Families and first-time pilots want to film walks, gardens and holidays from the air, but most camera drones are too large to take along and need registering. We need a foldable camera quadcopter drone that goes into a jacket pocket or handbag, unfolds by hand and sends live pictures to a phone. It must hover steadily indoors without satellite signals, look straight down as well as ahead, and show by its lights which way it faces. Shops will sell it with or without obstacle sensing, so the buyer must be able to add that part without tools. It flies in dry weather and light wind, is often landed badly, and is repaired by its owner with a small screwdriver. The handset and phone are supplied separately; both links use 2.4 GHz.

| Target or limit | Value |
|---|---|
| Yearly volume | 100,000 |
| Mass ready to fly, sensing fitted | under 250 g (registration limit in many countries) |
| Folded size, sensing fitted | 170 × 110 × 95 mm |
| Flight time | 0.23 h (14 min) |
| Supply and mean flight power | 3.7 V nominal, 38 W |
| Full lift at nominal voltage | at least 1.5 times the weight |
| Hard landing | 4 g on one leg, no damage |
| Camera pitch, by remote control | level to straight down |
| Obstacle sensing | ahead, behind, left and right |
| Battery | changed without tools; charged from a USB-C plug (shell 8.4 × 2.6 mm) |
| Air temperature | 0 to 40 °C |
| Life | 300 flights, batteries excepted |
| Works cost, without handset | 32 euros |

**Design reasoning**

**What 250 g and 14 minutes leave**

I plan for 236 g, which keeps 14 g in hand. The weight is 2.32 N, so each rotor lifts 0.58 N in a hover. A 4 g landing on one leg is 4 × 2.32 = 9.3 N; I design for 10 N.

At 38 W for 0.23 h the flight takes 8.7 Wh. One 3.7 V, 3,000 mAh lithium polymer cell holds 11.1 Wh, so 21% remains on landing. A 2,400 mAh cell would hold 8.9 Wh and leave almost nothing. The cell weighs 57 g.

**Rotors large enough for 38 W**

At equal lift, power falls as rotor diameter grows. With 127 mm rotors the motors take 4 × 3.2 A × 2.4 V = 31 W in a hover, and the electronics bring that to about 35 W. Rotors of 100 mm would need about 31 × 1.27 = 39 W for the motors alone.

Three hundred flights are 69 hours. That rules out small brushed motors, so I buy 1404 brushless outrunners, 9 g each, with two ball bearings, and drive the blades directly. At 4,600 rpm/V and 0.28 ohm in the whole loop, 10,200 rpm needs 10,200/4,600 + 5.3 × 0.28 = 3.7 V. That gives 1.0 N a rotor. On a full cell the controller caps speed at 10,800 rpm and 1.13 N.

The motors stand 200 mm apart across and 157 mm fore and aft. The front blade tips pass about 6 mm outside the hull. Each blade turns freely on a shouldered screw: spin pulls it straight, and the owner lays it back for packing.

**Two arm levels, so that four arms fold beside one hull**

With all arms at one level, each pair must share the hull's length. At the 170 mm limit the pivots could stand about 150 mm apart, leaving (150 − 21)/2 = 65 mm an arm. The blade tips would then reach 27 + 65 − 63 = 29 mm from the centreline, over shoulders that are 33 mm out.

So the front arms fold rearward at a high level and the rear arms forward beneath them. A rear motor with its blades stands 27.0 mm above its arm's underside; I set the levels 27.5 mm apart. Folded size is about 149 × 96 × 82 mm. The price is an order: rear arms fold first.

**A fold that stays open in flight**

Each arm ends in a ring between two hollow stubs, one on the shell and one on a screwed acetal retainer. A sprung acetal pawl drops into a notch at each end of the fold. The notch lies 1.5° past the stop, so the pawl keeps the arm pressed against it.

The motor's reaction is at most 0.011 N·m. The pawl holds 7.7 N × tan 34° × 5.9 mm = 0.031 N·m before friction. I expect about 0.06 N·m greased and twice that dry.

A 10 N knock under a front leg acts 91 mm from the hinge. The thin retainer cannot carry that. Instead the arm's root meets the hull's rim just above it, with about 10 N × 96 mm / 12 mm = 80 N (levers from the ring's inner edge, 5 mm behind the axis), and a web in the upper shell ties that rim to a screw post. A sideways knock that opens a rear arm further puts about 10 N × 87 mm / 8 mm = 110 N on its stop, which therefore stands between two screw bosses.

The arms are ABS channels, with the wires laid in from below. A cemented and screwed cover closes each into a box that resists twist. One cover fits all four arms.

**A hull built round the battery**

The battery is the part that the owner handles most. A belly hatch would take the place of the downward camera that holds position, so the pack slides in from the tail, through a tunnel under a 1.3 mm deck. The main board lies on top, and the video board and downward camera sit in the belly. The contacts are off the pack's middle height, so it goes in only one way up. The cell can swell by 1.7 mm under its closed lid, away from the latch above.

At full lift the motors draw 4 × 5.9 = 23.6 A; the connector is rated at 25 A and the cell's protection at 30 A.

**A camera that gives way**

A stabilised gimbal would take too much of 32 euros, so one 2.5 g servo tilts the case through 90°. The 9 g camera needs under 1 mN·m; the servo gives 25. A 10 N knock 6 mm below the axis makes 60 mN·m, enough to strip gears. The left axle is therefore a sprung fork on the servo's flats, meant to slip at about 15 mN·m. The other axle is hollow for the leads.

**Obstacle sensing that plugs in**

Four infrared emitters look out along the four directions, and one receiver under a dome catches the echoes. Stray light inside the head would blind it, so the emitters lie in opaque barrels and the receiver in its own well with a foam gasket. The stem has rounder corners in front and fits one way only.

**Moulds, because there are 100,000**

A mould of 10,000 euros adds 0.10 euro a piece in the first year, so all plastic pieces are injection moulded. Shells, arms, legs and pack are ABS, which is cheap, tough and takes silver paint. Polycarbonate serves for lenses, dome and the head's face, acetal for sliding hinge parts, and PA6 for blades that must survive strikes. Main walls are 1.0 to 1.3 mm with draft. Seams lie at the levels where the hull changes shape, and most pieces need no slides. Thread-forming screws spare inserts.

**Wires, heat and order of work**

Three wires run from each motor along its arm and up through the hinge's 4 mm bore. The rear ones make a slack loop that shares the twist, then rise in a slot behind the tunnel's wall, where the pack cannot rub them.

Seventeen grille slots, 1.1 mm wide, let air in over the boards. I estimate the main board at 34 K above the outside air.

Three lamp lenses are glued into the middle shell's rim. The nose and front arms go onto it, then the lower shell with the rear arms. The camera follows, then the belly with its board and cover, then the main board and the upper shell, and last the blades, sensing head and battery. For service, with the pack out, four screws free the upper shell. A blade takes one screw.

**Check against the brief**

- Mass: 236 g as planned, 14 g under the limit, but not shown yet: the boards are modelled bare, so their components have to be weighed in, with the terminals and stronger connector called for below.
- Folded size: met, 149 × 96 × 82 mm.
- Flight time and power: met by calculation at room temperature, with 21% of the charge left. Near 0 °C the cell gives less, so that is to be tested.
- Lift: met at 3.7 V, 1.7 times the weight. It falls as the cell empties.
- Hard landing: to be tested, above all the arm roots and the rim.
- Camera pitch: met, 90°. There is no stabilisation, so pictures tilt with the aircraft.
- Obstacle sensing: four directions provided, and the head plugs in by hand; range to be tested.
- Lights: met. The two white headlights show only when it faces the pilot, so the left flank has a red lamp, the right a green one and the tail a blue one. Their LEDs sit on the main board's edge, and each lens stands 0.6 mm proud of the hull to be seen from aslant. How far they show in sunlight is to be tested.
- Steady hover indoors: to be tested.
- Light wind: not shown; the tilt and power that it takes have to be worked out.
- Live pictures: camera, video board and Wi-Fi aerial are provided; their range, and whether the two 2.4 GHz links disturb each other, are to be tested.
- Repair with a small screwdriver: missed. The blades' screws have a cross recess, as a hexagon socket would need a key of its own, but the motors' wires are soldered to the main board. The twelve wires must get spring-clamp terminals for 5.9 A, which keep their grip when the rotors shake them and open with the screwdriver's tip; their room on the board has to be worked out.
- Battery: met. Its latch opens by hand, and the port of 9.2 × 3.6 mm takes the 8.4 × 2.6 mm plug. The 1 A charger takes over three hours.
- Temperature: to be tested; the board may reach 74 °C on a 40 °C day. The cell beneath it heats itself too and should usually stay below 60 °C, so its temperature must be worked out before release.
- Life: to be tested.
- Cost: not costed. Direct drive, one tilt servo, the shared cover and plain moulds serve it, but parts, moulds and assembly must still be priced.

Other weak spots: hinge play lets a rotor move about 2 mm up and as much down; a cemented cover means that a broken wire or failed motor costs an arm, so the client must be asked whether shops can stock fitted arms as spares; the battery connector has little current in hand; and only pulling the pack isolates the power. Since the protection passes 30 A, an overload could overheat that connector beside the cell. This need is missed too: the connector must be rated above the current at which the protection trips, and its contacts and its room in the pack have to be worked out.

The model that follows has neither these terminals nor the stronger connector yet. Both hold up its release, the connector first, and together they must stay within the 14 g in hand.

design.py (build123d, millimetres) builds the pieces and their assembly, and ends with product, the parts list, where each made piece names the folder of its shop programs. Its other words: bodies: what moves as one, the first standing still; joins: how the copies of a body hold; joints: a tree, each at 0 in the pose drawn; stops: copies that meet at the end of a range; followers: pushed along until they touch; springs: their two ends; cables: drawn only; order: each copy with the way it comes from, and how far; show: about six seconds of the product at work; limbs: a latch, tab or flap that bends as part of its piece; yearly: how many are made in a year; spec: the ratings, loads, sizes and flows of such a product; drives: what moves each axis; tools: tool points with their payload; balances: it walks, flies, swims or balances. Part 1 of 3:

FILE: design.py
"""Folding camera quadcopter with four brushless rotors, a tilting camera and a plug-in obstacle head.

The nose points to -y; left is the pilot's left, +x. The fuselage's pieces are drawn in the aircraft's own frame.
"""
import functools
import math

from build123d import *


WALL, THIN, RIB, DRAFT, DEEP_DRAFT, PLAY = 1.2, 1.0, 1.4, 1.0, 0.6, 0.2

# Levels of the fuselage; its three shells show seams at KEEL and BELT
BELLY, KEEL, CHIN, BELT = 12.5, 22.1, 39.5, 49.5
DECK = CHIN + 1.3
# Its plan
TRUNK_X, TRUNK_FRONT, WAIST, TAIL, TAIL_R = 20.5, -35, 3, 51.5, 2.5
NOSE_Y, SEAM_Y, SEAM_R = -85.6, -70.5, 46
TRAY = [(31.1, -73, 0), (32.8, -30.3, 2.2), (18, -22.7, 0)]
BLISTER = [(TRUNK_X, 15.5, 3), (32.4, 22.4, 2), (32.4, 36.5, 2), (TRUNK_X, 46.5, 1)]
BLISTER_TOP, BLISTER_SLOPE, BLISTER_BLEND = 27.6, 17, 1.5
SILL_TOP, SILL_PROUD = 35.5, 0.9  # the flared panel ahead of each blister, with its slanted ledge
# Body sections: y, crown z, hood x z, strip x z, fender x z, shoulder x z, belt x, chin z
BODY = [(-87, 60.4, 15.3, 59.5, 16.5, 59.4, 25.2, 60.3, 28.3, 57.0, 29.0, 45.6),
        (-82, 62.0, 15.3, 60.9, 16.5, 60.6, 25.7, 61.8, 29.3, 57.8, 29.8, 42.7),
        (-76, 63.5, 15.4, 62.3, 16.9, 61.4, 26.0, 62.7, 29.9, 58.4, 30.5, 40.5),
        (-69, 64.5, 15.6, 63.2, 17.3, 62.0, 26.1, 62.9, 30.4, 58.5, 31.2, 39.7),
        (-59, 65.3, 16.0, 63.9, 17.9, 62.6, 26.3, 63.1, 30.8, 58.5, 31.7, CHIN),
        (-49, 65.8, 16.5, 64.3, 18.4, 63.1, 27.0, 63.6, 31.2, 58.8, 32.1, CHIN),
        (-36, 66.0, 17.5, 64.6, 19.2, 63.7, 27.9, 63.8, 31.7, 59.0, 32.6, CHIN),
        (-22, 65.8, 18.5, 64.0, 20.2, 63.7, 28.5, 63.0, 32.2, 58.5, 33.1, CHIN),
        (0, 64.5, 19.0, 62.8, 20.7, 62.5, 28.5, 61.0, 32.2, 57.0, 33.1, CHIN),
        (20, 62.7, 19.0, 61.0, 20.7, 60.7, 28.5, 59.0, 32.2, 55.5, 33.1, CHIN),
        (37, 60.4, 19.0, 58.8, 20.7, 58.5, 28.5, 57.0, 32.2, 54.0, 33.1, CHIN),
        (54, 57.4, 19.0, 55.9, 20.7, 55.6, 28.5, 54.5, 32.2, 52.5, 33.1, CHIN)]
# Flank sections: y, skirt x z, ledge x z, bulge x z, x at FLANK_TOP
FLANK = [(-40, 38.5, 59.0, 36.9, 60.4, 34.6, 62.4, 28.0),
         (-36, 35.6, 58.0, 34.0, 59.3, 30.6, 61.8, 22.3),
         (-31, 32.5, 56.8, 30.9, 58.1, 26.7, 61.3, 17.3),
         (-25, 29.4, 55.4, 27.8, 56.8, 23.2, 60.6, 13.6),
         (-17, 26.2, 53.9, 24.7, 55.5, 20.4, 59.7, 10.8),
         (-8, 23.3, 52.7, 21.9, 54.4, 18.5, 58.4, 8.6),
         (3, 21.1, 52.1, 19.8, 53.7, 17.4, 57.6, 7.8),
         (16, 20.3, 52.0, 19.0, 53.3, 16.9, 56.9, 6.5),
         (33, 20.25, 52.0, 18.1, 52.7, 16.6, 55.8, 4.5),
         (54, 20.2, 52.0, 17.0, 52.4, 15.9, 54.0, 1.5)]
FLANK_TOP = 68
# Scoop sections: y, x, z, half width, depth
SCOOP = [(-32.3, 27.7, 60.9, 0.5, -0.15), (-29, 25.0, 60.6, 3.2, 0.7), (-23, 21.9, 60.4, 3.5, 0.9), (-15, 19.0, 60.3, 2.7, 0.75), (-8, 17.4, 59.7, 1.8, 0.5),
         (-2, 16.5, 59.2, 0.6, -0.15)]
SLIT = (17.3, 7, 3.4, 1.0)  # x, y, length, width; wide enough for its steel
ARM_NOTCH = (-24, -5, 52.1)  # the canopy's skirt lets the folded front arm under it: y, y, z
# Nose: planes as (point, outward normal)
HOOD_SIDE = ((24.8, -64.3, 62.5), (1, -0.3, 0.12))
FENDER_SIDE = ((24.9, -62.5, 62.5), (-1, -0.03, 0.38))
LAMP_FACE = ((26, -78.1, 56.6), (0.49, -0.81, 0.32))
INTAKE_FACE = ((19.6, NOSE_Y, 47), (0.54, -0.84, -0.06))
VALLEY = ((24, -63.8, 62.5), (0, -0.55, 0.83))
BROW = ((0, NOSE_Y, 58.9), (0, -0.62, 0.78))
GRILLE_Z, GRILLE_X, GRILLE_RIBS, GRILLE_PITCH, GRILLE_SLOT, GRILLE_DEPTH = (46.9, 58.0), 18.3, 16, 2.15, 1.1, 2.4
LENS = [(23.0, 53.5, 0.6), (28.9, 53.5, 0.6), (28.1, 58.8, 3), (26.1, 62.5, 1.2), (24.5, 59.0, 3)]  # x, z, corner
LENS_SEAT, LENS_CROWN, REFLECTOR_DEPTH = 0.65, 1.0, 1.1  # a shallow seat leaves a rim that fills
LAMP_AT, PIPE_D, PIPE_END = (25.7, 55.8), 3, -69.8  # each lens reaches back to its LED as a light pipe
INTAKE = [(20.6, 46.6, 0.3), (24.6, 44.3, 2), (28.4, 43.4, 0.8), (28.9, 50.2, 0.8), (24.0, 50.2, 2)]
INTAKE_DEPTH, MESH_PITCH, INTAKE_BAR = 1.5, 1.3, (24.6, 29, 46.2, 47.2)

# Arms, each about its motor's axis with x outward and its underside on z = 0
MOTOR_X, MOTOR_Y, FRONT_Z, REAR_Z, SWEEP = 100, 78.5, 39, 11.5, 30
ARM_W, ARM_WALL, ARM_ROOF = 9.8, 1.3, [(-6, 11.15), (2.3, 12.7), (6, 10.3)]
ROOT_Z, ROOT_TOP, RING_D, RING_BORE = 3.5, 10.3, 10.2, 6.4
STEP_X, RAMP_X, RAMP_RUN, SLANT = -69.5, -68.7, 3.6, 32
NOTCH = (-46.2, -25.1, 5, 2)  # x, x, height, corner
FRONT_PIVOT, REAR_PIVOT, FRONT_FOLD, REAR_FOLD = (-85.4, 0), (-86.8, 5), 116, 117
CUP_D, CUP_H, CUP_RIM, CUP_CHAMFER, MOTOR_SEAT, SEAT_D = 20.6, 12.8, 13.6, 0.6, 10.5, 18
CUP_FLOOR, TENON_H = 1.9, 6.8  # each leg runs on into its cup as a tenon
CUP_WINDOWS, CUP_VENTS = [(-7.9, -4.9), (4.9, 7.1)], (7.8, 1.9, 3.6)  # air through the floor: x, x; radius, width, length
LEG_TOP = [(2, -5.4, 1), (6.4, -5.4, 3), (9.6, 0, 5), (6.4, 5.4, 3), (2, 5.4, 1)]
LEG_TIP = [(2.6, -3.1, 0.8), (5.6, -3.1, 1.5), (7.1, 0, 3), (5.6, 3.1, 1.5), (2.6, 3.1, 0.8)]
FOOT_TOP = [(3.6, -4, 1), (7.2, -4, 2), (9.1, 0, 4), (7.2, 4, 2), (3.6, 4, 1)]
FOOT_TIP = [(4.2, -3.1, 0.8), (7.0, -3.1, 1.5), (8.4, 0, 3), (7.0, 3.1, 1.5), (4.2, 3.1, 0.8)]

# Arm hinges: a ring between two hollow stubs, and a sprung pawl that drops into a notch at each end of the fold
STUB_D, STUB_BORE, STUB_H, WIRE_GATE, END_PLAY = 6.2, 4, 1.7, 3.4, 0.1
RING_FLOOR, RING_MIDDLE, RING_ROOF = ROOT_Z - END_PLAY, (ROOT_Z + ROOT_TOP) / 2, ROOT_TOP + END_PLAY
ROOT_WALL, ROOT_THICKENS, ARM_RIBS, COVER_RIBS = 2.1, (-66, -71), (-28, -36, -44, -52), (-25, -40, -54)
EAR_R, EAR_ANGLE, RETAINER_TIP = 7.9, 150, 3.6  # a rear retainer's tip stays clear of its blister's wall
HEEL, STOP_T, STOP_SPAN = 0.8, 1.6, (6.5, 11.5)  # a rear arm's heel and the wall that stops it: behind the hinge's axis, thickness, beside the axis
PAWL_W, PAWL_NOSE, PAWL_FORK, PAWL_END, PAWL_TRAVEL = 3, 5.9, 7.3, 10.4, 0.95  # along the pawl's guide, from the hinge's axis
SPRING_WIRE, SPRING_D, SPRING_COILS, SPRING_FREE, SPRING_FITTED = 0.45, 2.9, 7, 7.5, 5.6  # presses with 7.7 N
SPRING_LEAD = 1.2  # the ramp that squeezes the spring on its way in
NOTCH_ANGLE = 112  # the pawl leaves a notch at 0.06 N m greased, as it is built, and at 0.13 N m dry
NOTCH_APEX, NOTCH_LEAD = 3.97, 1.5  # each notch lies so many degrees past its stop, so that the pawl presses the arm against it
FRONT_PAWL, REAR_PAWL, REAR_GATE = 238, 210, -42  # where the pawl meets the ring and the wires enter it, from the arm's line
COVER_SCREWS, COVER_END, CAP_SCREWS, CAP_SEAT = [(-17, 0), (-62, 0)], -79, [(0, 6.4), (0, -6.4)], 1.3
COVER_LEDGE, CEMENT = 0.3, 0.05  # cemented on a ledge in each wall, the cover makes the arm a closed box against twist

# Thread-forming screws 1.7 and 1.4: pilot, clearance hole, head recess, boss
PILOT, CLEAR, RECESS, BOSS = 1.35, 1.95, 3.7, 3.8
SMALL_PILOT, SMALL_CLEAR, SMALL_RECESS, SMALL_BOSS = 1.1, 1.6, 3.1, 3.2

# Motor 1404 and blades
BELL_D, BELL_Z, BELL_SEAM, BELL_TOP, BELL_WEB = 17.2, 2.8, 8.5, 10.5, 2.7  # heights over the motor's base
BASE_D, BASE_H, STATOR_D, STATOR_Z, STACK, SHAFT_D = 16.2, 2.2, 14, 3, 4, 1.5
MOTOR_SCREWS = [(x * 3.18, y * 3.18) for x in (1, -1) for y in (1, -1)]  # M2 on a circle of 9, the usual mount of 11 to 15 mm motors
BEARING_D, BEARING_H, BEARING_Z = 4, 2, (0.3, 5)  # 681X
# One cell drives them. With the bridge (0.02), the wires (0.04) and the pack (4 x 0.02), a winding's loop has 0.28 ohm.
# Hover, 0.58 N a rotor: 7,700 rpm, 3.2 A, 2.4 V from the bridge, 1.4 W of heat in the winding.
# Full throttle at 3.7 V: 10,200 rpm, 5.3 A, 1.0 N, or 1.7 times the weight; from 4.0 V up the controller holds it to 10,800 rpm, 5.9 A, 1.13 N.
MOTOR_KV, MOTOR_OHMS, MOTOR_AMPS, MOTOR_RPM = 4600, 0.14, 5.9, 10800
BLADE_PIVOT, HUB_D, HUB_H, BLADE_ANGLE, BLADE_LIFT, THREAD_RELIEF = 4.8, 5.8, 4.5, 59.5, 0.1, 0.55
SHOULDER_D, SHOULDER_H, PIN_HEAD_D, PIN_HEAD_H, PIN_THREAD, PIN_CROSS = 2.8, 3.6, 4.4, 0.85, 2.65, (1.9, 0.5, 1.0)
# Blade sections about its pivot: x, leading edge y z, trailing edge y z, thickness
BLADE = [(1.9, -1.9, 3.1, 1.9, 2.1, 1.7), (4, -3.1, 4.2, 3.4, 1.7, 1.6), (8, -4.8, 5.1, 4.9, 0.9, 1.4), (13, -5.7, 5.6, 6.2, 0.3, 1.3),
         (19, -5.8, 5.5, 7.1, 0.2, 1.2),
         (28, -5.6, 5.1, 7.7, 0.3, 1.1), (38, -5.1, 4.6, 7.4, 1.0, 1.0), (47, -4.3, 4.3, 5.9, 2.1, 0.9), (54, -3.4, 4.3, 4.0, 3.2, 0.85),
         (58.5, -2.7, 4.4, 2.3, 4.0, 0.8)]
BLADE_EDGE, BLADE_CAMBER = 0.65, 0.04  # the edges keep a land
BLADE_SWING = (-131, 130)  # until it meets the other blade

# Camera, about its tilt axis
TILT_Y, TILT_Z, TILT = -64.5, 27, 90
CHEEK_IN, CHEEK_OUT, CHEEK_BEVEL, CHEEK_WALL, CHEEK_BACK = 17.5, 25.4, 2.2, 1.1, 10.6
CHEEK = [(CHEEK_BACK, -12.4, 1.5), (CHEEK_BACK, 18, 0), (0, 18, 0), (-8.5, 4.5, 8), (-8.5, -5.6, 7.6)]  # y, z, corner
CHEEK_FACET = ((CHEEK_OUT, -3.5, -3.5), (1, -0.028, 0.064))  # the upper part of each cheek's face leans in from a slanted crease
CHEEK_SCREW, CHEEK_SEAT, CHEEK_LUG = (21, 0.6), 9.7, (3.3, 4.2)  # x, y; z; width, height
NECK_D, CASE_X, CASE_Z, CASE_FRONT, CASE_BACK = 11, 13.6, (-13.6, 11), 5.4, 6.2
CASE = [(10.8, CASE_Z[0], 1.5), (10.8, -7, 3), (CASE_X, 0, 4), (CASE_X, CASE_Z[1], 2.2)]  # x, z, corner
STIRRUP, STIRRUP_HALF = [(11, -15.1, 1.5), (16.6, -8.9, 2), (16.6, -3, 0), (13.6, -3, 0), (13.6, -7.8, 1), (9.4, -12.7, 0)], 4  # it hangs from the necks
HOOD = [(-10, -7.4, 2), (10, -7.4, 2), (13.3, 3, 16), (11.2, 10.7, 2), (-11.2, 10.7, 2), (-13.3, 3, 16)]  # x, z, corner
HOOD_FRONT, LENS_Z, KNOB_D, KNOB_Z = 11.5, 4, 11.4, -15.7
FUNNEL_MOUTH, FUNNEL_FLOOR, FUNNEL_DEPTH, FUNNEL_STEPS = (9.6, -4.6, 8.4), (4.8, 0.7, 7.3), 2.8, 9  # the stepped lens shade: half width, z, z
AXLE_D, AXLE_BORE, SPLINE_D, SPLINE_FLATS = 6.2, 4, 3.9, 3
JAW_ROOT, JAW_GRIP = 20.3, 0.03  # the left axle is a sprung fork on the servo's flats, which a knock turns at 0.015 N m
SERVO = (-6.6, 9.4, 4.1, -12, 4)  # x, x, half thickness, z, z
MODULE_W, MODULE_BARREL, CASE_SCREWS = 8, 5.4, [(9.8, 7), (-9.8, 7)]
BRIDGE, BRACKET_SCREWS = (-58, -41.5), [(14.3, -55.6), (-14.3, -55.6), (0, -45)]

# Obstacle head: y, half width, half height; it shows a seam at HEAD_Z
HEAD = [(-50.4, 11.3, 6.0), (-26.8, 12.4, 6.9), (-18.3, 10.8, 5.0)]
SIDE_EYE_X, HEAD_Z, HEAD_WALL, EYE_Y, EYE_D, EYE_L, DOME_D, FACE_SUNK = 13.5, 74.5, 1.1, -33, 5.2, 2.7, 5.2, 0.8
STEM = (7.5, -38.5, -27.5)  # half width, y, y
WELL_Z, HEADER_Y, HEADER_PITCH = 59.5, -30.2, 2
SOCKET_SIZE, SOCKET_SUNK = (8.6, 2.6, 4.4), 0.9  # a pocket in the well's floor locates the socket
HEAD_BOARD, HEAD_BOARD_Z, HEAD_PEGS = (8.3, -47, -22.5), 71.2, [(5.4, -42.5), (-5.4, -25.2)]
EMITTER_D, EMITTER_L, EMITTER_SUNK, EMITTER_BEND, EMITTER_PITCH = 3, 5.3, 0.6, 1.27, 2.54  # a T-1 diode lies in each eye
RECEIVER_Y, RECEIVER_H, DOME_Z = -34.1, 4, HEAD_Z + 5.2
SCREEN, GASKET_T, GASKET_GAP = (4.3, -37.1, -29.1), 0.8, 0.55  # the light-tight well round the receiver: half width, y, y

# Inside the fuselage
POSTS, POST_Z = [(22, -50.5), (9, 46.6)], 50.5  # canopy screws, on each side
KEEL_SCREW, HINGE_SCREW = (16.3, -30.1), (TRUNK_X, 9.6)  # HINGE_SCREW: x, and how far before and behind a rear hinge
NOSE_SCREW, NOSE_SEAT, TONGUE_END, TONGUE_T = (8, -66), 44.4, -63, 1.3  # the nose's two tongues straddle bosses on the deck
FINGER_X, FINGER_Z, FINGER_END = 8, (60.4, 62.3), -67.5  # and its two fingers reach under the canopy
MAIN_BOARD, MAIN_Z, MAIN_T, MAIN_SCREWS = (16.5, -28, 42.5), 45, 1.0, [(13.8, -24.3), (13, 39)]
BAY, RAIL_X = (13, -32.5, 12), (13.1, 14.3)
VIDEO_BOARD, VIDEO_Z, BOARD_T, VIDEO_SCREWS = (12, -26.5, 10.3), 16.4, 0.8, [(0, -24), (0, 7)]
COVER_Z, COVER_SEAT, FLOW_Y = 9.4, 1.8, -12
BUTTON_Y, BUTTON_PROUD, BUTTON_SLACK, SWITCH_H, SWITCH_TRAVEL = -2, 0.5, 0.35, 4.3, 0.25
LAMP_BOARD, LAMP_Y, LAMP_SCREW_Z = (5.6, 43.6, 57.7), -67.7, 46.4  # width, z, z
# Windows in the middle shell's rim for the lamps at the flanks and tail, whose LEDs sit on the main board's edge
WINDOW_W, WINDOW_Z, WINDOW_Y, WINDOW_X, MAIN_TAB = 3, 45.4, 7, 14.7, (12.9, 47.5)  # width, sill; place along the flanks and across the tail; x, y
# Battery pack
PACK_X, PACK_Y, PACK_Z, PACK_SPLIT, PACK_WALL = 16.7, (-27.5, 60), (KEEL + PLAY, CHIN - PLAY), 28.8, 1.1
CELL, TAPE = (30.4, 68, 13, -11.4), 0.1  # width, length, thickness, front end; under the closed lid it can swell by 1.7
PACK_GUIDES = [(-20, 0.04), (8, 0.2)]  # y, play at the deck; the front pair lines the pack up with the plug
PLUG_HOOK = [(6.9, -34), (8.3, -34), (8.3, -27.8), (5.1, -27.8), (5.1, -29.2), (6.9, -29.2)]  # holds the battery plug's flange
# The latch stands above the lid on a hollow ramp, and catches behind the tail's wall
LATCH_W, LATCH_SWING, LATCH_TOP, LATCH_RAMP, LATCH_Y = 10.4, 5.2, 43.6, (17, 28), (31, 63.5)
LATCH_UNDER = [(LATCH_Y[0], 41.2), (TAIL, 41.6), (LATCH_Y[1], 43.2)]  # y, z; the lid's rear rim ends its stroke
BARB_Y, BARB_H, PAD_Y, PAD_TOP = (45.8, 49.7), 1.4, (53.5, 57), 45
PACK_PEGS, BULKHEAD, LEAD_GAP, GRIP_H = (12.8, -15.7), (-13, -11.8), -4.5, 1.2  # the cell's leads cross the bulkhead beyond LEAD_GAP
CHARGER, CHARGER_Z, USB_X = (15, -26.3, -13.2), 24.5, 9.5
CONTACT_SLOT, CONTACT_LEAD = 1.9, 0.5
BLADE_PITCH, PLUG_TOP, CONTACT_Z = 4.4, 36, (31, 34.5)  # off the middle, so that the pack goes in one way up only
# Where the leads meet the boards
PHASE_X, PHASE_Y, PHASE_PITCH, BATTERY_PAD_Y, ANTENNA_PAD = 14.7, (-10.5, 18), 7, -19.8, (0, 40.6)  # PHASE_Y: the middle phase, front and rear
PLUG_WAY, BAY_WAY = (8.4, 11.8, -33.4, -25.8), (8.4, 11.8, -32.2, -24.2)  # the holes in deck and bay pass a six-pin JST SH plug, 7 x 2.8
TAB_Y, BAROMETER = -30.8, (-11.5, 32.6)
REAR_RISER, RISER_SLOT, RISER_LENGTH, RISER_TOP = (18.75, 36.6), 1.1, 3.8, 44.5  # a rear arm's wires rise side by side in a slot behind the tunnel's wall
DIPOLE_AT, DIPOLE_D, DIPOLE_SLEEVE, DIPOLE_CORE = (24.5, -61), 2.4, 25, 29  # it lies across the deck behind the nose, far from the cell
HEAD_LEAD, LAMP_LEAD, SERVO_LEAD, LINK_LEAD = (0, -3), (7, -24.6), (-11.5, 3.75), (11, 3.75)  # sockets on the main board
VIDEO_LEADS, WIFI_Y, LAMP_PADS = (7.1, -20.2), -10.5, (1.3, 50.1)  # the video board's sockets hang under it, with their mouths forward
CELL_PADS, SENSOR_PAD = [(-10.9, -23), (-6.5, -23)], (-13.2, -19.5)
CELL_LEADS_X, SENSOR_TURN = (-8.6, -6.5), (-8.6, -17.6)  # the cell's leads pass inboard of the lid's post


# ---------------------------------------------------------------- shapes that many pieces use
def tan(degrees):
    return math.tan(math.radians(degrees))


def polar(r, degrees, about=(0, 0)):
    return about[0] + r * math.cos(math.radians(degrees)), about[1] + r * math.sin(math.radians(degrees))


def both(half):
    """A whole outline from its +x half."""
    return [*half, *((-p[0], *p[1:]) for p in reversed(half) if p[0])]


def sides(*spots):
    return [(s * x, *rest) for x, *rest in spots for s in (1, -1)]


def paired(shape):
    return [shape, shape.mirror(Plane.YZ)]


def rect(x0, x1, y0, y1, r=0):
    return [(x0, y0, r), (x1, y0, r), (x1, y1, r), (x0, y1, r)]


def corners(points):
    """Each corner of a closed outline: its place, the ways to its neighbours, its mitre inward, and whether it is convex."""
    at = [Vector(p[0], p[1]) for p in points]
    turn = math.copysign(1, sum(a.cross(b).Z for a, b in zip(at, at[1:] + at[:1])))
    for before, here, after in zip(at[-1:] + at[:-1], at, at[1:] + at[:1]):
        a, b = (before - here).normalized(), (after - here).normalized()
        m, n = Vector(a.Y, -a.X) * turn, Vector(-b.Y, b.X) * turn
        yield here, a, b, (m + n) / (1 + m.dot(n)), b.cross(a).Z * turn > 0


def inset(points, by):
    """The outline moved inward; its corner radii follow."""
    radii = [p[2] if len(p) > 2 else 0 for p in points]
    return [(*tuple(here + mitre * by)[:2], r and max(r - by * (1 if convex else -1), 0.2)) for (here, _, _, mitre, convex), r in zip(corners(points), radii)]


def outline(points, level, plane=Plane.XY):
    """A closed wire of lines and corner arcs through (x, y, radius)."""
    spot, marks = lambda v: plane.from_local_coords((v.X, v.Y, level)), []
    for (here, a, b, _, _), p in zip(corners(points), points):
        r, half = p[2] if len(p) > 2 else 0, math.acos(a.dot(b)) / 2
        marks.append([here + a * (r / math.tan(half)), here + (a + b).normalized() * (r / math.sin(half) - r),
                      here + b * (r / math.tan(half))] if r else [here])
    edges = []
    for this, following in zip(marks, marks[1:] + marks[:1]):
        edges += [Edge.make_three_point_arc(*map(spot, this))] if len(this) == 3 else []
        edges.append(Edge.make_line(spot(this[-1]), spot(following[0])))
    return Wire(edges)


def stack(layers, plane=Plane.XY):
    """A solid ruled through (outline, level) layers."""
    return Solid.make_loft([outline(points, level, plane) for points, level in layers], ruled=True)


def prism(points, start, end, draft=DRAFT, plane=Plane.XY):
    """The outline at start, drawn to end; it narrows on the way by the draft."""
    return stack([(inset(points, 0), start), (inset(points, abs(end - start) * tan(draft)), end)], plane)


def block(x0, x1, y0, y1, z0, z1):
    return Solid.make_box(x1 - x0, y1 - y0, z1 - z0, Plane((x0, y0, z0)))


def post(at, d, start, end, draft=DEEP_DRAFT, plane=Plane.XY):
    """A round boss or core pin, d across at start, narrowing toward end."""
    base = Plane(plane.from_local_coords((at[0], at[1], start)), x_dir=plane.x_dir, z_dir=plane.z_dir * math.copysign(1, end - start))
    length = abs(end - start)
    return Solid.make_cone(d / 2, d / 2 - length * tan(draft), length, base) if draft else Solid.make_cylinder(d / 2, length, base)


def pilot(at, d, start, end, plane=Plane.XY):
    """The hole for a thread-forming screw, with a lead-in at start."""
    way = math.copysign(1, end - start)
    return post(at, d + 0.05, start, end, 0.55, plane) + post(at, d + 0.7, start - 0.05 * way, start + 0.6 * way, 35, plane)


def soften(solid, at, r):
    """Rounds the edges of a solid's top (1) or bottom (-1) face."""
    return solid.fillet(r, solid.faces().sort_by(Axis.Z)[-1 if at > 0 else 0].edges())


def slot(x, y, length, width):
    """The outline of a vent along y."""
    return rect(x - width / 2, x + width / 2, y - length / 2, y + length / 2, width * 0.4)


def turned(profile):
    """A solid of revolution about z through (r, z)."""
    return Solid.revolve(Face(Wire.make_polygon([(r, 0, z) for r, z in profile])), 360, Axis.Z)


def beyond(face, sunk=0.0, size=90):
    """All that lies outside a (point, normal) plane that is sunk by so much."""
    normal = Vector(face[1]).normalized()
    plane = Plane(Vector(face[0]) - normal * sunk, z_dir=normal)
    return Solid.make_box(size, size, size / 2, plane.shift_origin(plane.from_local_coords((-size / 2, -size / 2, 0))))


FRONT_VIEW = Plane((0, 0, 0), x_dir=(1, 0, 0), z_dir=(0, -1, 0))  # outlines in x, z; levels are -y
SIDE_VIEW = Plane.YZ  # outlines in y, z; levels are x


def eased(rows, at):
    """The row at a station, on curves that pass through the given rows and never overshoot them."""
    rates = [[(v - u) / (b[0] - a[0]) for u, v in zip(a, b)] for a, b in zip(rows, rows[1:])]
    slopes = [rates[0], *([2 * p * q / (p + q) if p * q > 0 else 0 for p, q in zip(a, b)] for a, b in zip(rates, rates[1:])), rates[-1]]
    k = min(max(sum(r[0] <= at for r in rows) - 1, 0), len(rows) - 2)
    h = rows[k + 1][0] - rows[k][0]
    t = (at - rows[k][0]) / h
    return [(1 + 2 * t) * (1 - t) ** 2 * a + t * (1 - t) ** 2 * h * p + t * t * (3 - 2 * t) * b + t * t * (t - 1) * h * q
            for a, b, p, q in zip(rows[k], rows[k + 1], slopes[k], slopes[k + 1])]


def stations(start, end, count):
    return [start + (end - start) * k / (count - 1) for k in range(count)]


def flowing(section, rows, ys, wall=0.0):
    """A smooth body along y. section(row) gives (x, z, blend): blend is the share of each side that the corner's curve takes."""
    wires = []
    for y in ys:
        points, ahead = section(eased(rows, y)), section(eased(rows, y + 0.1))
        at = []
        for (here, _, _, mitre, _), p in zip(corners(points), ahead):
            lean = (Vector(p[0], p[1]) - here).dot(mitre.normalized()) / 0.1
            moved = here + mitre * (wall * math.hypot(1, lean))
            at.append(Vector(moved.X, y, moved.Y))
        marks = [[here + (before - here) * p[2][0], here, here + (after - here) * p[2][1]] if p[2] else [here]
                 for before, here, after, p in zip(at[-1:] + at[:-1], at, at[1:] + at[:1], points)]
        edges = []
        for this, following in zip(marks, marks[1:] + marks[:1]):
            edges += [Edge.make_bezier(*this)] if len(this) == 3 else []
            edges += [Edge.make_line(this[-1], following[0])] if (this[-1] - following[0]).length > 1e-6 else []
        wires.append(Wire(edges))
    return Solid.make_loft(wires)


def mirrored_section(half):
    return [*half, *((-x, z, blend and blend[::-1]) for x, z, blend in reversed(half) if x)]


# ---------------------------------------------------------------- the skin
def upper_section(row):
    _, crown, x1, z1, x2, z2, x3, z3, x4, z4, _, _ = row
    return [(x4, z4, (0.45, 0.4)), (x3, z3, (0.12, 0.08)), (x2, z2, None), (x1, z1, None), (0, crown, (1, 1))]


def canopy_section(row):
    belt, (x4, z4) = row[10], row[8:10]
    return mirrored_section([(belt + (belt - x4) * 4 / (z4 - BELT), BELT - 4, None), *upper_section(row)])


def nose_section(row):
    belt, chin = row[10:]
    return mirrored_section([(belt - 0.35, chin, (0.05, 0.15)), (belt, BELT, None), *upper_section(row)])


def flank_section(row):
    _, x0, z0, x1, z1, x2, z2, top = row
    return [(x0 + 0.03 * (z0 - 44), 44, None), (45, 44, None), (45, FLANK_TOP, None), (top, FLANK_TOP, None), (x2, z2, (0.2, 0.5)), (x1, z1, None),
            (x0, z0, (0.4, 0.1))]


def scoop_section(row):
    _, x, z, half, depth = row
    spot = lambda along, out: (x + (along * 0.78 + out * 0.62), z + (out * 0.78 - along * 0.62))
    return [(*spot(-half - 0.9, 0.9), None), (*spot(-half + 0.3 * half, -depth), (0.6, 0.45)), (*spot(half - 0.15 * half, -depth), (0.45, 0.4)),
            (*spot(half + 0.9, 0.9), None), (*spot(half + 0.9, 3), None), (*spot(-half - 0.9, 3), None)]


def seam(gap=0.0):
    """What lies behind the curved seam between the nose and the shells."""
    return post((0, SEAM_Y + SEAM_R), 2 * (SEAM_R - gap), 30, 70, 0) + block(-60, 60, SEAM_Y + SEAM_R, 70, 30, 70)


def tail_end(wall):
    """What lies ahead of the tail's wall, with its round corners."""
    return prism(both([(50, -80, 0), (50, 30, 0), (TRUNK_X + 3, 30, 0), (TRUNK_X + 0.1 - wall, TAIL - 0.1 - wall, TAIL_R + 0.5 - wall)]), BELT - 5, 70, 2)


@functools.cache
def canopy_body(wall=0.0):
    """The canopy's outside, or with a wall the room under it."""
    with BuildPart() as body:
        add(flowing(canopy_section, BODY, stations(-73 - wall, 53, 22), wall))
        add(paired(flowing(flank_section, FLANK, stations(-40, 54, 28), -wall)), mode=Mode.SUBTRACT)
        add(tail_end(wall), mode=Mode.INTERSECT)
    return body.part


@functools.cache
def nose_body(wall=0.0, front=0.0):
    """The nose's outside, or the room in it: the hood runs on to the grille, the fenders end in the lamp and intake faces."""
    outboard = beyond(HOOD_SIDE, wall)
    with BuildPart() as body:
        add(flowing(nose_section, BODY, stations(-87, -55 + wall, 12), wall))
        add([block(-40, 40, -95, NOSE_Y + front, 35, 70), beyond(BROW, wall)], mode=Mode.SUBTRACT)
        add(paired(outboard & beyond(FENDER_SIDE, wall) & beyond(VALLEY, wall - 0.5 + 0.4 * wall)), mode=Mode.SUBTRACT)
        for face in (LAMP_FACE, INTAKE_FACE):
            add(paired(outboard & beyond(face, front * 1.2)), mode=Mode.SUBTRACT)
    return body.part


def scoops(wall=0.0):
    return paired(flowing(scoop_section, SCOOP, stations(SCOOP[0][0] - wall, SCOOP[-1][0] + wall, 12), -wall))


def tray(wall=0.0):
    """The wide front of the frame, under the shoulders."""
    plan = both([(TRAY[0][0], TRAY[0][1] - 5 * wall, 0), *TRAY[1:]])
    return prism(inset(plan, wall), BELT, CHIN + wall, 2) if wall else soften(prism(plan, BELT, CHIN, 2), -1, 1.2)


def blister_top(wall=0.0):
    """The roof over a rear hinge, or the room under it."""
    (x0, y0, _), front, back, (_, y1, _) = BLISTER
    reach = 1 + 3 * wall
    plan = [(x0 - reach, y0 - reach * (front[1] - y0) / (front[0] - x0), 0), front, back, (x0 - reach, y1 + reach * (y1 - back[1]) / (back[0] - x0), 0)]
    roof = beyond(((front[0], 30, BLISTER_TOP), (tan(BLISTER_SLOPE), 0, 1)), wall)
    body = (prism(inset(plan, wall), KEEL, 36, 1.5) - roof).solid()
    return body if wall else body.fillet(0.8, [e for e in body.faces().sort_by(Axis.Z)[-1].edges() if e.center().X > x0])


def keel_plan():
    x, y, r = BLISTER[0]
    return both([(TRUNK_X - 0.3, TRUNK_FRONT + 0.3, 2.5), (TRUNK_X - 0.1, WAIST, 0), (x + SILL_PROUD, y + 0.5, r), *BLISTER[1:], (TRUNK_X, TAIL, TAIL_R)])


def arm_plan(pivot):
    """An arm from its cup to its ring; a rear arm's ring stands off to one side, and its square heel meets the open stop."""
    x, y, half = *pivot, ARM_W / 2
    if not y:
        return [(-4, -half), (-4, half), (x, half), (x, -half)]
    return [(-4, -half), (-4, half), (x + 2, half), (x - HEEL, y - 1), (x - HEEL, -half, 0.8)]


def slanted(x):
    """Outlines across the slanted step at an arm's root."""
    return Plane((x, 0, 0), x_dir=(*polar(1, -SLANT), 0), z_dir=(*polar(1, -SLANT - 90), 0))


def arm_above(wall=0.0):
    """What lies above an arm: its ridged roof, and the step down to the root."""
    roof = [*ARM_ROOF, (6, 20), (-6, 20)]
    step = [(-40, ROOT_TOP), (0, ROOT_TOP), (6, ROOT_TOP + 5), (6, 20), (-40, 20)]
    return [prism(inset(roof, -wall), -100, 0, 0, SIDE_VIEW), prism(inset(step, -wall), -30, 30, 0, slanted(STEP_X))]


def arm_below():
    """What lies below an arm: the ramp up to the root, and the notch in its side walls."""
    x0, x1, high, r = NOTCH
    ramp = [(-40, -3), (RAMP_RUN * (1 + 3 / ROOT_Z), -3), (0, ROOT_Z), (-40, ROOT_Z)]
    notch = [(x0 - 0.15, -3, 0), (x1 + 0.15, -3, 0), (x1 - 0.25, high, r), (x0 + 0.25, high, r)]
    return [prism(ramp, -30, 30, 0, slanted(RAMP_X)), prism(notch, -15, 15, 0, FRONT_VIEW)]


def cup_body():
    r = CUP_D / 2
    return turned([(0, 0), (r, 0), (r - CUP_H * tan(DEEP_DRAFT), CUP_H), (r - CUP_H * tan(DEEP_DRAFT) - CUP_CHAMFER, CUP_RIM), (0, CUP_RIM)])


def arm_body(pivot):
    with BuildPart() as body:
        add(prism(arm_plan(pivot), 0, 14, DEEP_DRAFT))
        add(arm_above() + arm_below(), mode=Mode.SUBTRACT)
        add([cup_body(), post(pivot, RING_D, ROOT_Z, ROOT_TOP)])
    return body.part


def blade_curves(row):
    """The leading edge, the top of the camber and the trailing edge of a blade's section."""
    x, y0, z0, y1, z1, _ = row
    return Vector(x, y0, z0), Vector(x, (y0 + y1) / 2, (z0 + z1) / 2 + BLADE_CAMBER * (y1 - y0)), Vector(x, y1, z1)


def blade_rows():
    return [eased(BLADE, x) for x in stations(BLADE[0][0], BLADE[-1][0], 20)]


def aerofoil():
    wires = []
    for row in blade_rows():
        (lead, middle, trail), edge, thick = blade_curves(row), Vector(0, 0, BLADE_EDGE / 2), Vector(0, 0, row[5] / 2)
        wires.append(Wire([Edge.make_spline([lead + edge, middle + thick, trail + edge]), Edge.make_line(trail + edge, trail - edge),
                           Edge.make_spline([trail - edge, middle - thick, lead - edge]), Edge.make_line(lead - edge, lead + edge)]))
    return Solid.make_loft(wires)


def cheek_body(wall=0.0):
    """A cheek of the camera bracket, bevelled toward the outside, or the room in it."""
    bevelled = [(CHEEK_BACK - 0.3 - wall if k < 2 else y, z - 0.7 * (k == 0), r) for k, (y, z, r) in enumerate(inset(CHEEK, CHEEK_BEVEL + wall))]
    body = stack([(inset(CHEEK, wall), CHEEK_IN - wall), (inset(CHEEK, wall + 0.1), CHEEK_OUT - 1.8 - wall * 0.6), (bevelled, CHEEK_OUT - wall)], SIDE_VIEW)
    return (body - beyond(CHEEK_FACET, wall)).solid()


@functools.cache
def case_body(way, wall=0.0):
    """The front (1) or back (-1) of the camera's case with its necks, and the stirrup and knob below, or the room in it."""
    plan = inset(both(CASE), wall)
    with BuildPart() as body:
        if way > 0:
            add(prism(plan, 0, CASE_FRONT - wall, 2, FRONT_VIEW))
            add(stack([(inset(HOOD, wall), 1), (inset(HOOD, wall + 0.3), HOOD_FRONT - wall - 0.7), (inset(HOOD, wall + 0.9), HOOD_FRONT - wall)], FRONT_VIEW))
        else:
            add(stack([(plan, 0), (inset(plan, 0.15), 1.5 - CASE_BACK + wall * 0.6), (inset(plan, 1.5 - wall * 0.4), wall - CASE_BACK)], FRONT_VIEW))
        add([post((0, 0), NECK_D - 2 * wall, -20, 20, 0, SIDE_VIEW), post((0, 0), KNOB_D - 2 * wall, KNOB_Z - 1, CASE_Z[0] + 2, 0)])
        if not wall:
            add(prism(both(STIRRUP), 0, way * STIRRUP_HALF, DRAFT, FRONT_VIEW))
        add(prism(inset(rect(0.1 - CHEEK_IN, CHEEK_IN - 0.1, KNOB_Z, 20), wall), 0, way * 15, DRAFT, FRONT_VIEW), mode=Mode.INTERSECT)
    return body.part


def head_outline(half, high, level):
    return Wire([Edge.make_three_point_arc((half - high, level, HEAD_Z - high), (half, level, HEAD_Z), (half - high, level, HEAD_Z + high)),
                 Edge.make_line((half - high, level, HEAD_Z + high), (high - half, level, HEAD_Z + high)),
                 Edge.make_three_point_arc((high - half, level, HEAD_Z + high), (-half, level, HEAD_Z), (high - half, level, HEAD_Z - high)),
                 Edge.make_line((high - half, level, HEAD_Z - high), (half - high, level, HEAD_Z - high))])


def head_body(way, wall=0.0):
    """The top (1) or bottom (-1) of the obstacle head, or the room in it, which is open in front."""
    whole = Solid.make_loft([head_outline(half - wall, high - wall, y + shift)
                             for (y, half, high), shift in zip(HEAD, (-0.1, 0, 0.1 - wall * 1.2))], ruled=True)
    return whole & prism(rect(-20, 20, HEAD[0][0], HEAD[-1][0] - wall * 1.2), HEAD_Z, HEAD_Z + way * 10, DEEP_DRAFT)


def arm_place(side, front):
    """Where an arm's motor axis and underside lie: side 1 is left."""
    angle = -SWEEP if front else SWEEP
    return Location((side * MOTOR_X, -MOTOR_Y if front else MOTOR_Y, FRONT_Z if front else REAR_Z), (0, 0, angle if side > 0 else 180 - angle))


def rotor_place(side, front):
    return Location(arm_place(side, front).position + Vector(0, 0, MOTOR_SEAT), (0, 0, BLADE_ANGLE if (side > 0) == front else 180 - BLADE_ANGLE))


def blade_place(side, front, k):
    return rotor_place(side, front) * Rot(0, 0, 180 * k) * Pos(BLADE_PIVOT, 0, BELL_TOP + BLADE_LIFT)


def hinge_at(side, front):
    """Where an arm's hinge axis meets the level of its underside."""
    x, y = FRONT_PIVOT if front else REAR_PIVOT
    return (arm_place(side, front) * Pos(x, y if (side > 0) == front else -y)).position


def retainer_place(side, front):
    angle = FRONT_PAWL - 180 - SWEEP if front else SWEEP + 180 - REAR_PAWL
    return Location(hinge_at(side, front) + Vector(0, 0, RING_ROOF), (0, 0, angle if side > 0 else 180 - angle))


def pawl_place(side, front):
    """The middle of a hinge's ring, with x along the pawl's guide."""
    return retainer_place(side, front) * Pos(0, 0, RING_MIDDLE - RING_ROOF) * Rot(0, 0, 180)


def ears(side, front):
    return [tuple((retainer_place(side, front) * Pos(*polar(EAR_R, a))).position)[:2] for a in (EAR_ANGLE, -EAR_ANGLE)]


def hinge_screws():
    """The two screws that tie the lower shell to the middle shell at the left rear hinge."""
    return [(HINGE_SCREW[0], hinge_at(1, False).Y + way * HINGE_SCREW[1]) for way in (1, -1)]


def root_slots(front):
    """The gaps that the arms' roots swing through; their ends are the stops."""
    at, half = tuple(hinge_at(1, front))[:2], ARM_W / 2 - 0.02
    first, last = (-SWEEP, FRONT_FOLD - SWEEP) if front else (SWEEP - REAR_FOLD, SWEEP)
    offsets = (half, half) if front else (half - REAR_PIVOT[1], half + REAR_PIVOT[1])
    a, b = polar(offsets[0], first - 90, at), polar(offsets[1], last + 90, at)
    plan = [polar(1, first, a), polar(20, first, a), polar(28, (first + last) / 2, at), polar(20, last, b), polar(1, last, b)]
    floor = (FRONT_Z if front else REAR_Z) + ROOT_Z - PLAY
    return paired(prism(plan, floor, floor + 8, -DEEP_DRAFT))


# ---------------------------------------------------------------- fuselage
def well_plan(grown=0.0):
    """The front corners are the rounder ones, so that the head goes in one way only."""
    half, front, back = STEM
    return inset(both([(half, front, 3.5), (half, back, 1.5)]), -grown)


def head_well(wall=0.0):
    """The socket in the canopy that takes the head's stem."""
    return prism(well_plan(0.1 + wall), WELL_Z - wall, 64.6 if wall else 68, -DEEP_DRAFT)


def socket_plan(grown=0.0):
    long, wide, _ = SOCKET_SIZE
    return inset(rect(-long / 2, long / 2, HEADER_Y - wide / 2, HEADER_Y + wide / 2), -grown)


def socket_pocket(wall=0.0):
    return prism(socket_plan(0.05 + wall), WELL_Z - SOCKET_SUNK - wall, WELL_Z - wall + 0.1, -3)


def slits():
    x, y, length, width = SLIT
    return paired(prism(rect(x - length / 2, x + length / 2, y - width / 2, y + width / 2, 0.3), 53, 64, -DRAFT))


def skirt_notches():
    y0, y1, z = ARM_NOTCH
    return paired(prism(rect(19, 36, y0, y1), BELT - 1, z, 3))


def make_canopy():
    with BuildPart() as canopy:
        add(canopy_body())
        add(canopy_body(WALL).cut(*scoops(WALL)), mode=Mode.SUBTRACT)
        add(scoops(), mode=Mode.SUBTRACT)
        add(seam(0.05), mode=Mode.INTERSECT)
        add([block(-50, 50, -90, 60, 30, BELT), *skirt_notches(), *slits()], mode=Mode.SUBTRACT)
        add([head_well(WALL), socket_pocket(WALL)])
        add([head_well(), socket_pocket(), prism(socket_plan(-0.6), WELL_Z - 3, WELL_Z, -DRAFT)], mode=Mode.SUBTRACT)
        web = stack([(rect(-2.5, 15, -0.48, 0.48), POST_Z + 2), (rect(-26, 15, -0.6, 0.6), 66)]).moved(Pos(*POSTS[0]) * Rot(0, 0, 45))
        add(paired((web & canopy_body(WALL / 2)).solid()))  # ties each front post to the skirt that its arm bears on
        for (x, y), top in zip(POSTS, (62.8, 57.3)):
            add(paired(post((x, y), BOSS - 0.1, POST_Z, top, -DEEP_DRAFT)))
            add(paired(pilot((x, y), PILOT, POST_Z, top - 0.8)), mode=Mode.SUBTRACT)
    return canopy.part


def on_face(face, x, z):
    """The level, as seen from the front, of a point of a slanted face."""
    (x0, y0, z0), (a, b, c) = face
    return (a * (x - x0) + c * (z - z0)) / b - y0


def lens_pocket(play=0.0):
    return prism(inset(LENS, play), 74, 86, -DEEP_DRAFT, FRONT_VIEW) & beyond(LAMP_FACE, LENS_SEAT)


def reflector():
    """The silvered dish behind a lens, and the hole for its light pipe."""
    dish = prism(inset(LENS, 0.75), 74, 86, -DEEP_DRAFT, FRONT_VIEW) & beyond(LAMP_FACE, LENS_SEAT + REFLECTOR_DEPTH)
    return dish + post(LAMP_AT, PIPE_D + 0.3, 80, 72, DEEP_DRAFT, FRONT_VIEW)


def intake_pocket():
    """A blind air intake with a diamond mesh on its floor and a bar across it."""
    x0, x1, z0, z1 = INTAKE_BAR
    with BuildPart() as pocket:
        add(prism(INTAKE, 74, 88, -DEEP_DRAFT, FRONT_VIEW) & beyond(INTAKE_FACE, INTAKE_DEPTH))
        inside = Face(outline(inset(INTAKE, 0.65), 0))
        for row in range(8):
            for column in range(7):
                x, z = 21 + MESH_PITCH * (column + row % 2 / 2), 44.6 + row * MESH_PITCH / 1.8
                if inside.is_inside((x, z, 0)) and not (x > x0 - 0.7 and z0 - 0.7 < z < z1 + 0.7):
                    diamond = lambda r: [(x - r, z), (x, z - r), (x + r, z), (x, z + r)]
                    level = on_face(INTAKE_FACE, x, z) - INTAKE_DEPTH / 0.84
                    add(stack([(diamond(0.62), level + 0.5), (diamond(0.2), level - 0.45)], FRONT_VIEW))
        add(prism(rect(x0, x1 + 1, z0, z1, 0.3), 73, 88, 0.3, FRONT_VIEW) - beyond(INTAKE_FACE, 0.4), mode=Mode.SUBTRACT)
    return pocket.part


def grille_slots():
    """The recess of the grille with the gaps between its ribs, which let the cooling air in."""
    front = -NOSE_Y
    gaps = [rect(x - GRILLE_SLOT / 2, x + GRILLE_SLOT / 2, GRILLE_Z[0] + 0.3, GRILLE_Z[1] - 0.3, 0.4)
            for x in stations(-GRILLE_RIBS / 2 * GRILLE_PITCH, GRILLE_RIBS / 2 * GRILLE_PITCH, GRILLE_RIBS + 1)]
    flared = [stack([(inset(gap, 0.04), front - GRILLE_DEPTH - 0.05), (gap, front - 0.7), (inset(gap, -0.25), front - 0.25)], FRONT_VIEW) for gap in gaps]
    return [prism(rect(-GRILLE_X + 0.2, GRILLE_X - 0.2, *GRILLE_Z, 0.8), front - 0.3, front + 1, -20, FRONT_VIEW), *flared]

def nose_ties():
    """The left tongue, which straddles a boss on the deck, and the left finger, which the canopy closes on."""
    x, half, room = NOSE_SCREW[0], BOSS / 2 + 0.3, nose_body(WALL / 2, GRILLE_DEPTH - 0.15)
    tongue = prism(rect(x - half - 1.15, x + half + 1.15, DECK + 0.15, NOSE_SEAT + TONGUE_T - 0.03), -TONGUE_END, 84, -DEEP_DRAFT, FRONT_VIEW)
    tongue -= prism(rect(x - half, x + half, CHIN - 1, NOSE_SEAT + 0.04), -TONGUE_END - 1, 79.5, DEEP_DRAFT, FRONT_VIEW)
    finger = prism(rect(FINGER_X - 0.5, FINGER_X + 0.5, FINGER_Z[0], FINGER_Z[1] + 1), -FINGER_END, 84, -DEEP_DRAFT, FRONT_VIEW)
    finger -= seam(-0.05) & prism(rect(0, 20, FINGER_Z[1], 70), -FINGER_END - 1, 75, DEEP_DRAFT, FRONT_VIEW)
    return [tongue & room, finger & room]


def tongue_holes():
    return [post(at, CLEAR + 0.1, NOSE_SEAT + 2, NOSE_SEAT - 0.2, DRAFT) for at in sides(NOSE_SCREW)]


def make_nose():
    lamp_screw = (LAMP_AT[0], LAMP_SCREW_Z)
    with BuildPart() as nose:
        add(nose_body())
        add(nose_body(WALL, GRILLE_DEPTH), mode=Mode.SUBTRACT)
        add(seam(-0.05), mode=Mode.SUBTRACT)
        add(on_both_sides(nose_ties()))
        add(paired(post(lamp_screw, SMALL_BOSS, BOARD_T - LAMP_Y, 79.4, -DEEP_DRAFT, FRONT_VIEW)))
        add(tongue_holes() + paired(pilot(lamp_screw, SMALL_PILOT, BOARD_T - LAMP_Y, 75, FRONT_VIEW)), mode=Mode.SUBTRACT)
        add(paired(lens_pocket()) + paired(intake_pocket()), mode=Mode.SUBTRACT)
        add(paired(reflector()), mode=Mode.SUBTRACT)
        add(grille_slots(), mode=Mode.SUBTRACT)
    return nose.part


def make_left_lens():
    """A headlight's lens, slightly domed, with its light pipe."""
    normal, radius = Vector(LAMP_FACE[1]).normalized(), 22
    with BuildPart() as lens:
        add([lens_pocket(0.05), post(LAMP_AT, PIPE_D, 80, -PIPE_END, DEEP_DRAFT, FRONT_VIEW)])
        add(Solid.make_sphere(radius).moved(Pos(Vector(LAMP_FACE[0]) + normal * (LENS_CROWN - radius))), mode=Mode.INTERSECT)
    return lens.part


def make_right_lens():
    with BuildPart() as lens:
        add(make_left_lens())
        mirror(about=Plane.YZ, mode=Mode.REPLACE)
    return lens.part


def upper_room(wall):
    """The room over the deck."""
    x = TRUNK_X - 0.3 - wall
    return [tray(wall), prism(rect(-x, x, -30, TAIL - 0.3 - wall, 1.2), BELT + 0.01, CHIN + wall, DEEP_DRAFT)]


def tunnel(wall):
    """The battery tunnel under the deck, with its mouth in the tail."""
    x = TRUNK_X - 0.3 - wall
    return [prism(rect(-x, x, TRUNK_FRONT + 0.3 + wall, TAIL - wall, 1.2), KEEL, CHIN + WALL - wall, DEEP_DRAFT),
            prism(rect(-PACK_X - 0.45, PACK_X + 0.45, 40, 60), KEEL, CHIN, DEEP_DRAFT)]


def post_recesses():
    return [post(at, RECESS + 0.2, CHIN - 0.1, POST_Z - WALL) for at in sides(*POSTS)]


def shoulder_ledge():
    """Closes the canopy's overhang above the folded front arm."""
    y0, y1, z = ARM_NOTCH
    wall = prism(rect(TRUNK_X - 1.5, TRUNK_X, y0 + 0.4, y1 - 4.5), BELT - 0.5, z + 1, 0)
    return [wall, prism([(TRUNK_X - 1, y0 + 0.4), (26.9, y0 + 0.4), (23.8, -16.5), (TRUNK_X, y1 - 4.5), (TRUNK_X - 1, y1 - 4.5)], z, z + 1, 3)]


def latch_way():
    """The slot in the deck and the notch in the tail's wall that the pack's latch runs in."""
    half = LATCH_W / 2 + 0.35
    return prism(rect(-half, half, LATCH_RAMP[0] - 0.5, TAIL + 5), CHIN - 0.1, LATCH_TOP + PLAY, DEEP_DRAFT)


def window_places():
    """The sills of the left, right and tail lamps' windows, at the rim's inner face, with x outward."""
    deep = 0.3 + WALL + 0.1
    return [Pos(TRUNK_X - deep, WINDOW_Y, WINDOW_Z), Pos(deep - TRUNK_X, WINDOW_Y, WINDOW_Z) * Rot(0, 0, 180),
            Pos(WINDOW_X, TAIL - deep, WINDOW_Z) * Rot(0, 0, 90)]


def lamp_windows():
    """Notches that are open above, so that the mould needs no slides."""
    return [prism(rect(-0.5, 3, -WINDOW_W / 2, WINDOW_W / 2), 0, BELT + 1 - WINDOW_Z, -DEEP_DRAFT).moved(place) for place in window_places()]


def make_position_lens():
    """Fills a window in the rim, with a flange behind the wall; z = 0 is its underside."""
    half = WINDOW_W / 2 - 0.05
    plan = [(-1.9, -half - 0.8), (-0.1, -half - 0.8), (-0.1, -half), (1.9, -half, 1), (1.9, half, 1), (-0.1, half), (-0.1, half + 0.8), (-1.9, half + 0.8)]
    with BuildPart() as lens:
        add(prism(plan, 0, BELT - 0.05 - WINDOW_Z, -DEEP_DRAFT))
    return lens.part


def deck_holes():
    """Ways for the leads."""
    holes = [rect(-4.6, 4.6, TAB_Y - 1.8, TAB_Y + 1.8, 1), rect(-24, -19.8, TILT_Y + 2.5, TILT_Y + 8.5, 1)]
    return [prism(hole, CHIN - 0.1, DECK + 0.1, 0) for hole in holes] + on_both_sides([prism(rect(*PLUG_WAY, 0.4), CHIN - 0.1, DECK + 0.1, 0), riser_hole()])


def riser_hole():
    """The way for the left rear arm's wires through the deck, which runs out of the wall above it."""
    plan, run_out = slot(*REAR_RISER, RISER_LENGTH, RISER_SLOT - 0.04), slot(REAR_RISER[0] - 0.3, REAR_RISER[1], RISER_LENGTH - 0.5, RISER_SLOT - 0.6)
    return stack([(plan, CHIN - 0.1), (plan, DECK + 1), (run_out, RISER_TOP)])


def riser_slot():
    """The room that the trunk's wall gives up to those wires, from the blister to the deck."""
    (_, back), (_, front), x = *hinge_screws(), REAR_RISER[0]
    return prism(rect(x - RISER_SLOT / 2, x + RISER_SLOT / 2, front, back), CHIN, BLISTER_TOP, -DEEP_DRAFT)


def pawl_guide(front, root):
    """The block that guides a left hinge's pawl and seats its spring, standing on the level root."""
    place, half = pawl_place(1, front), PAWL_W / 2 + 1.3
    return prism(rect(PAWL_NOSE - 0.3, PAWL_FORK + SPRING_FITTED + SPRING_LEAD + 0.8, -half, half), root - place.position.Z, ROOT_TOP - RING_MIDDLE - 0.1,
                 DEEP_DRAFT).moved(place)


def pawl_slot(front):
    """The room in that block; a step at its far end stops the pawl and carries the spring, and a ramp leads the spring in."""
    half, floor, seat = PAWL_W / 2 + 0.1, RING_FLOOR - RING_MIDDLE, PAWL_FORK + SPRING_FITTED - 0.03
    room = prism(rect(RING_D / 2 + 0.1, seat + SPRING_LEAD, -half, half), floor, 0.3 - floor, -DEEP_DRAFT)
    ramp = (floor, 0), (SPRING_D / 2, 0), (-floor, SPRING_LEAD + 0.1)
    back = stack([(rect(seat + (z - floor) * tan(DEEP_DRAFT) + lead, 20, -3, 3), z) for z, lead in ramp])
    return room.cut(back, prism(rect(PAWL_END + PAWL_TRAVEL, 15, -3, 3), floor, -SPRING_D / 2 - 0.05, DEEP_DRAFT)).moved(pawl_place(1, front))


def on_both_sides(shapes):
    return [shape for left in shapes for shape in paired(left)]


def deck_bosses():
    """What stands on the left half of the deck."""
    hinge, root, floor = tuple(hinge_at(1, True)), DECK - 0.2, FRONT_Z + RING_FLOOR
    tail_x, tail_y = POSTS[1]
    hinge_seat = [post(hinge, RING_D - 0.6, root, floor, 3), post(hinge, STUB_D, floor, floor + STUB_H, 0)]
    retainer_bosses = [post(at, BOSS, root, FRONT_Z + RING_ROOF) for at in ears(1, True)]
    canopy_posts = [post(at, RECESS + 2.6, root, POST_Z + 0.8) for at in POSTS]
    tail_web = prism(rect(tail_x - 2.9, tail_x + 2.9, tail_y, TAIL - 0.8), root, BELT, DEEP_DRAFT)
    board_bosses = [post(at, BOSS + 0.4, root, MAIN_Z) for at in MAIN_SCREWS]
    nose_boss = post(NOSE_SCREW, BOSS + 0.4, root, NOSE_SEAT)
    (back_x, back_y), (front_x, front_y), rib_top = *ears(1, True), BELT - 0.4
    hinge_ribs = [prism(rib, root, rib_top, DEEP_DRAFT) for rib in (rect(TRUNK_X - 1.9, TRUNK_X - 0.5, back_y, -23),
                                                                    rect(front_x - 0.7, front_x + 0.7, POSTS[0][1], front_y))]
    hinge_ribs.append(prism([(front_x, front_y + 0.7), (31.5, -45.2), (31.5, -46.6), (front_x, front_y - 0.7)], root, rib_top, DEEP_DRAFT))  # backs the stop
    hinge_ribs.append(stack([(rect(PLUG_WAY[1] + 0.4, back_x, TRUNK_FRONT, TRUNK_FRONT + RIB), root),
                             (rect(back_x - 3, back_x, TRUNK_FRONT + 0.1, TRUNK_FRONT + RIB - 0.1), rib_top)]))
    return [*hinge_seat, *retainer_bosses, pawl_guide(True, root), *hinge_ribs, *canopy_posts, tail_web, *board_bosses, nose_boss]


def tunnel_ribs():
    """What hangs under the left half of the deck."""
    root, wall = CHIN + 0.2, TRUNK_X - 0.9
    x, y = KEEL_SCREW
    keel_boss = [post((x, y), BOSS + 0.3, root, KEEL), prism(rect(x, wall, y - RIB / 2, y + RIB / 2), root, KEEL, DEEP_DRAFT)]
    hinge_bosses = [post(at, BOSS - 0.1, KEEL, 30.45, -DEEP_DRAFT) for at in hinge_screws()]
    (_, back), (_, front), inner, outer, half = *hinge_screws(), PACK_X + PLAY, REAR_RISER[0] - RISER_SLOT / 2, 1.6
    # Two ribs carry the hinge's bosses, and the wall between them keeps the arm's wires out of the pack's way
    hinge_wall = prism([(inner, front - half), (wall, front - half), (wall, front + half), (outer, front + half),
                        (outer, back - half), (wall, back - half), (wall, back + half), (inner, back + half)], root, KEEL, DEEP_DRAFT)
    pack_guides = [prism([(PACK_X + play, y - RIB / 2), (wall, y - RIB / 2), (wall, y + RIB), (PACK_X + play + 0.7, y + RIB), (PACK_X + play, y + 0.3)],
                         root, KEEL, DEEP_DRAFT) for y, play in PACK_GUIDES]
    plug_seat = [prism(PLUG_HOOK, root, KEEL, DEEP_DRAFT), prism(rect(5, 7.4, -31.9, -30.7), root, PLUG_TOP + 0.15, DEEP_DRAFT)]
    return [*keel_boss, *hinge_bosses, hinge_wall, *pack_guides, *plug_seat]


def frame_holes():
    """The screw holes and the hinge's bore in the left half of the middle shell."""
    front_seat = FRONT_Z + RING_ROOF
    holes = [post(tuple(hinge_at(1, True)), STUB_BORE, FRONT_Z + RING_FLOOR + STUB_H + 0.1, DECK), pawl_slot(True), pilot(KEEL_SCREW, PILOT, KEEL, KEEL + 8)]
    holes += [pilot(at, PILOT, front_seat, front_seat - 6) for at in ears(1, True)]
    holes += [pilot(at, PILOT, KEEL, KEEL + 6.6) for at in hinge_screws()]
    holes += [pilot(at, PILOT, MAIN_Z, DECK - 0.35) for at in MAIN_SCREWS]
    holes += [post(at, CLEAR, POST_Z - 2, POST_Z + 1, 0) for at in POSTS]
    holes += [post(at, BOSS + 0.1, POST_Z, POST_Z + 1, -8) for at in POSTS]  # the sockets that centre the canopy's posts
    return [*holes, pilot(NOSE_SCREW, PILOT, NOSE_SEAT, DECK - 0.65)]


def sill():
    """The panel that flares from the waist to a blister, under a slanted ledge."""
    y = BLISTER[0][1] + 1.5
    panel = prism([(TRUNK_X - 1, WAIST), (TRUNK_X, WAIST), (TRUNK_X + SILL_PROUD, y), (TRUNK_X - 1, y)], KEEL, SILL_TOP + 1, DEEP_DRAFT)
    return panel - beyond(((TRUNK_X, WAIST, SILL_TOP), (0.8, (SILL_TOP - KEEL - 1) / (y - WAIST), 1)))


def rear_trunk():
    """The trunk behind the waist, with the blisters blended into it."""
    with BuildPart() as trunk:
        add(prism(both([(TRUNK_X, WAIST - 1, 0), (TRUNK_X, TAIL, TAIL_R)]), KEEL, BELT, DEEP_DRAFT) - block(-30, 30, -10, WAIST, 0, 60))
        add(paired(blister_top()))
        fillet([e for e in trunk.edges() if abs(abs(e.center().X) - TRUNK_X) < 0.3 and KEEL + 1 < e.center().Z < 35 and 10 < e.center().Y < 48], BLISTER_BLEND)
        add(paired(sill()))
    return trunk.part
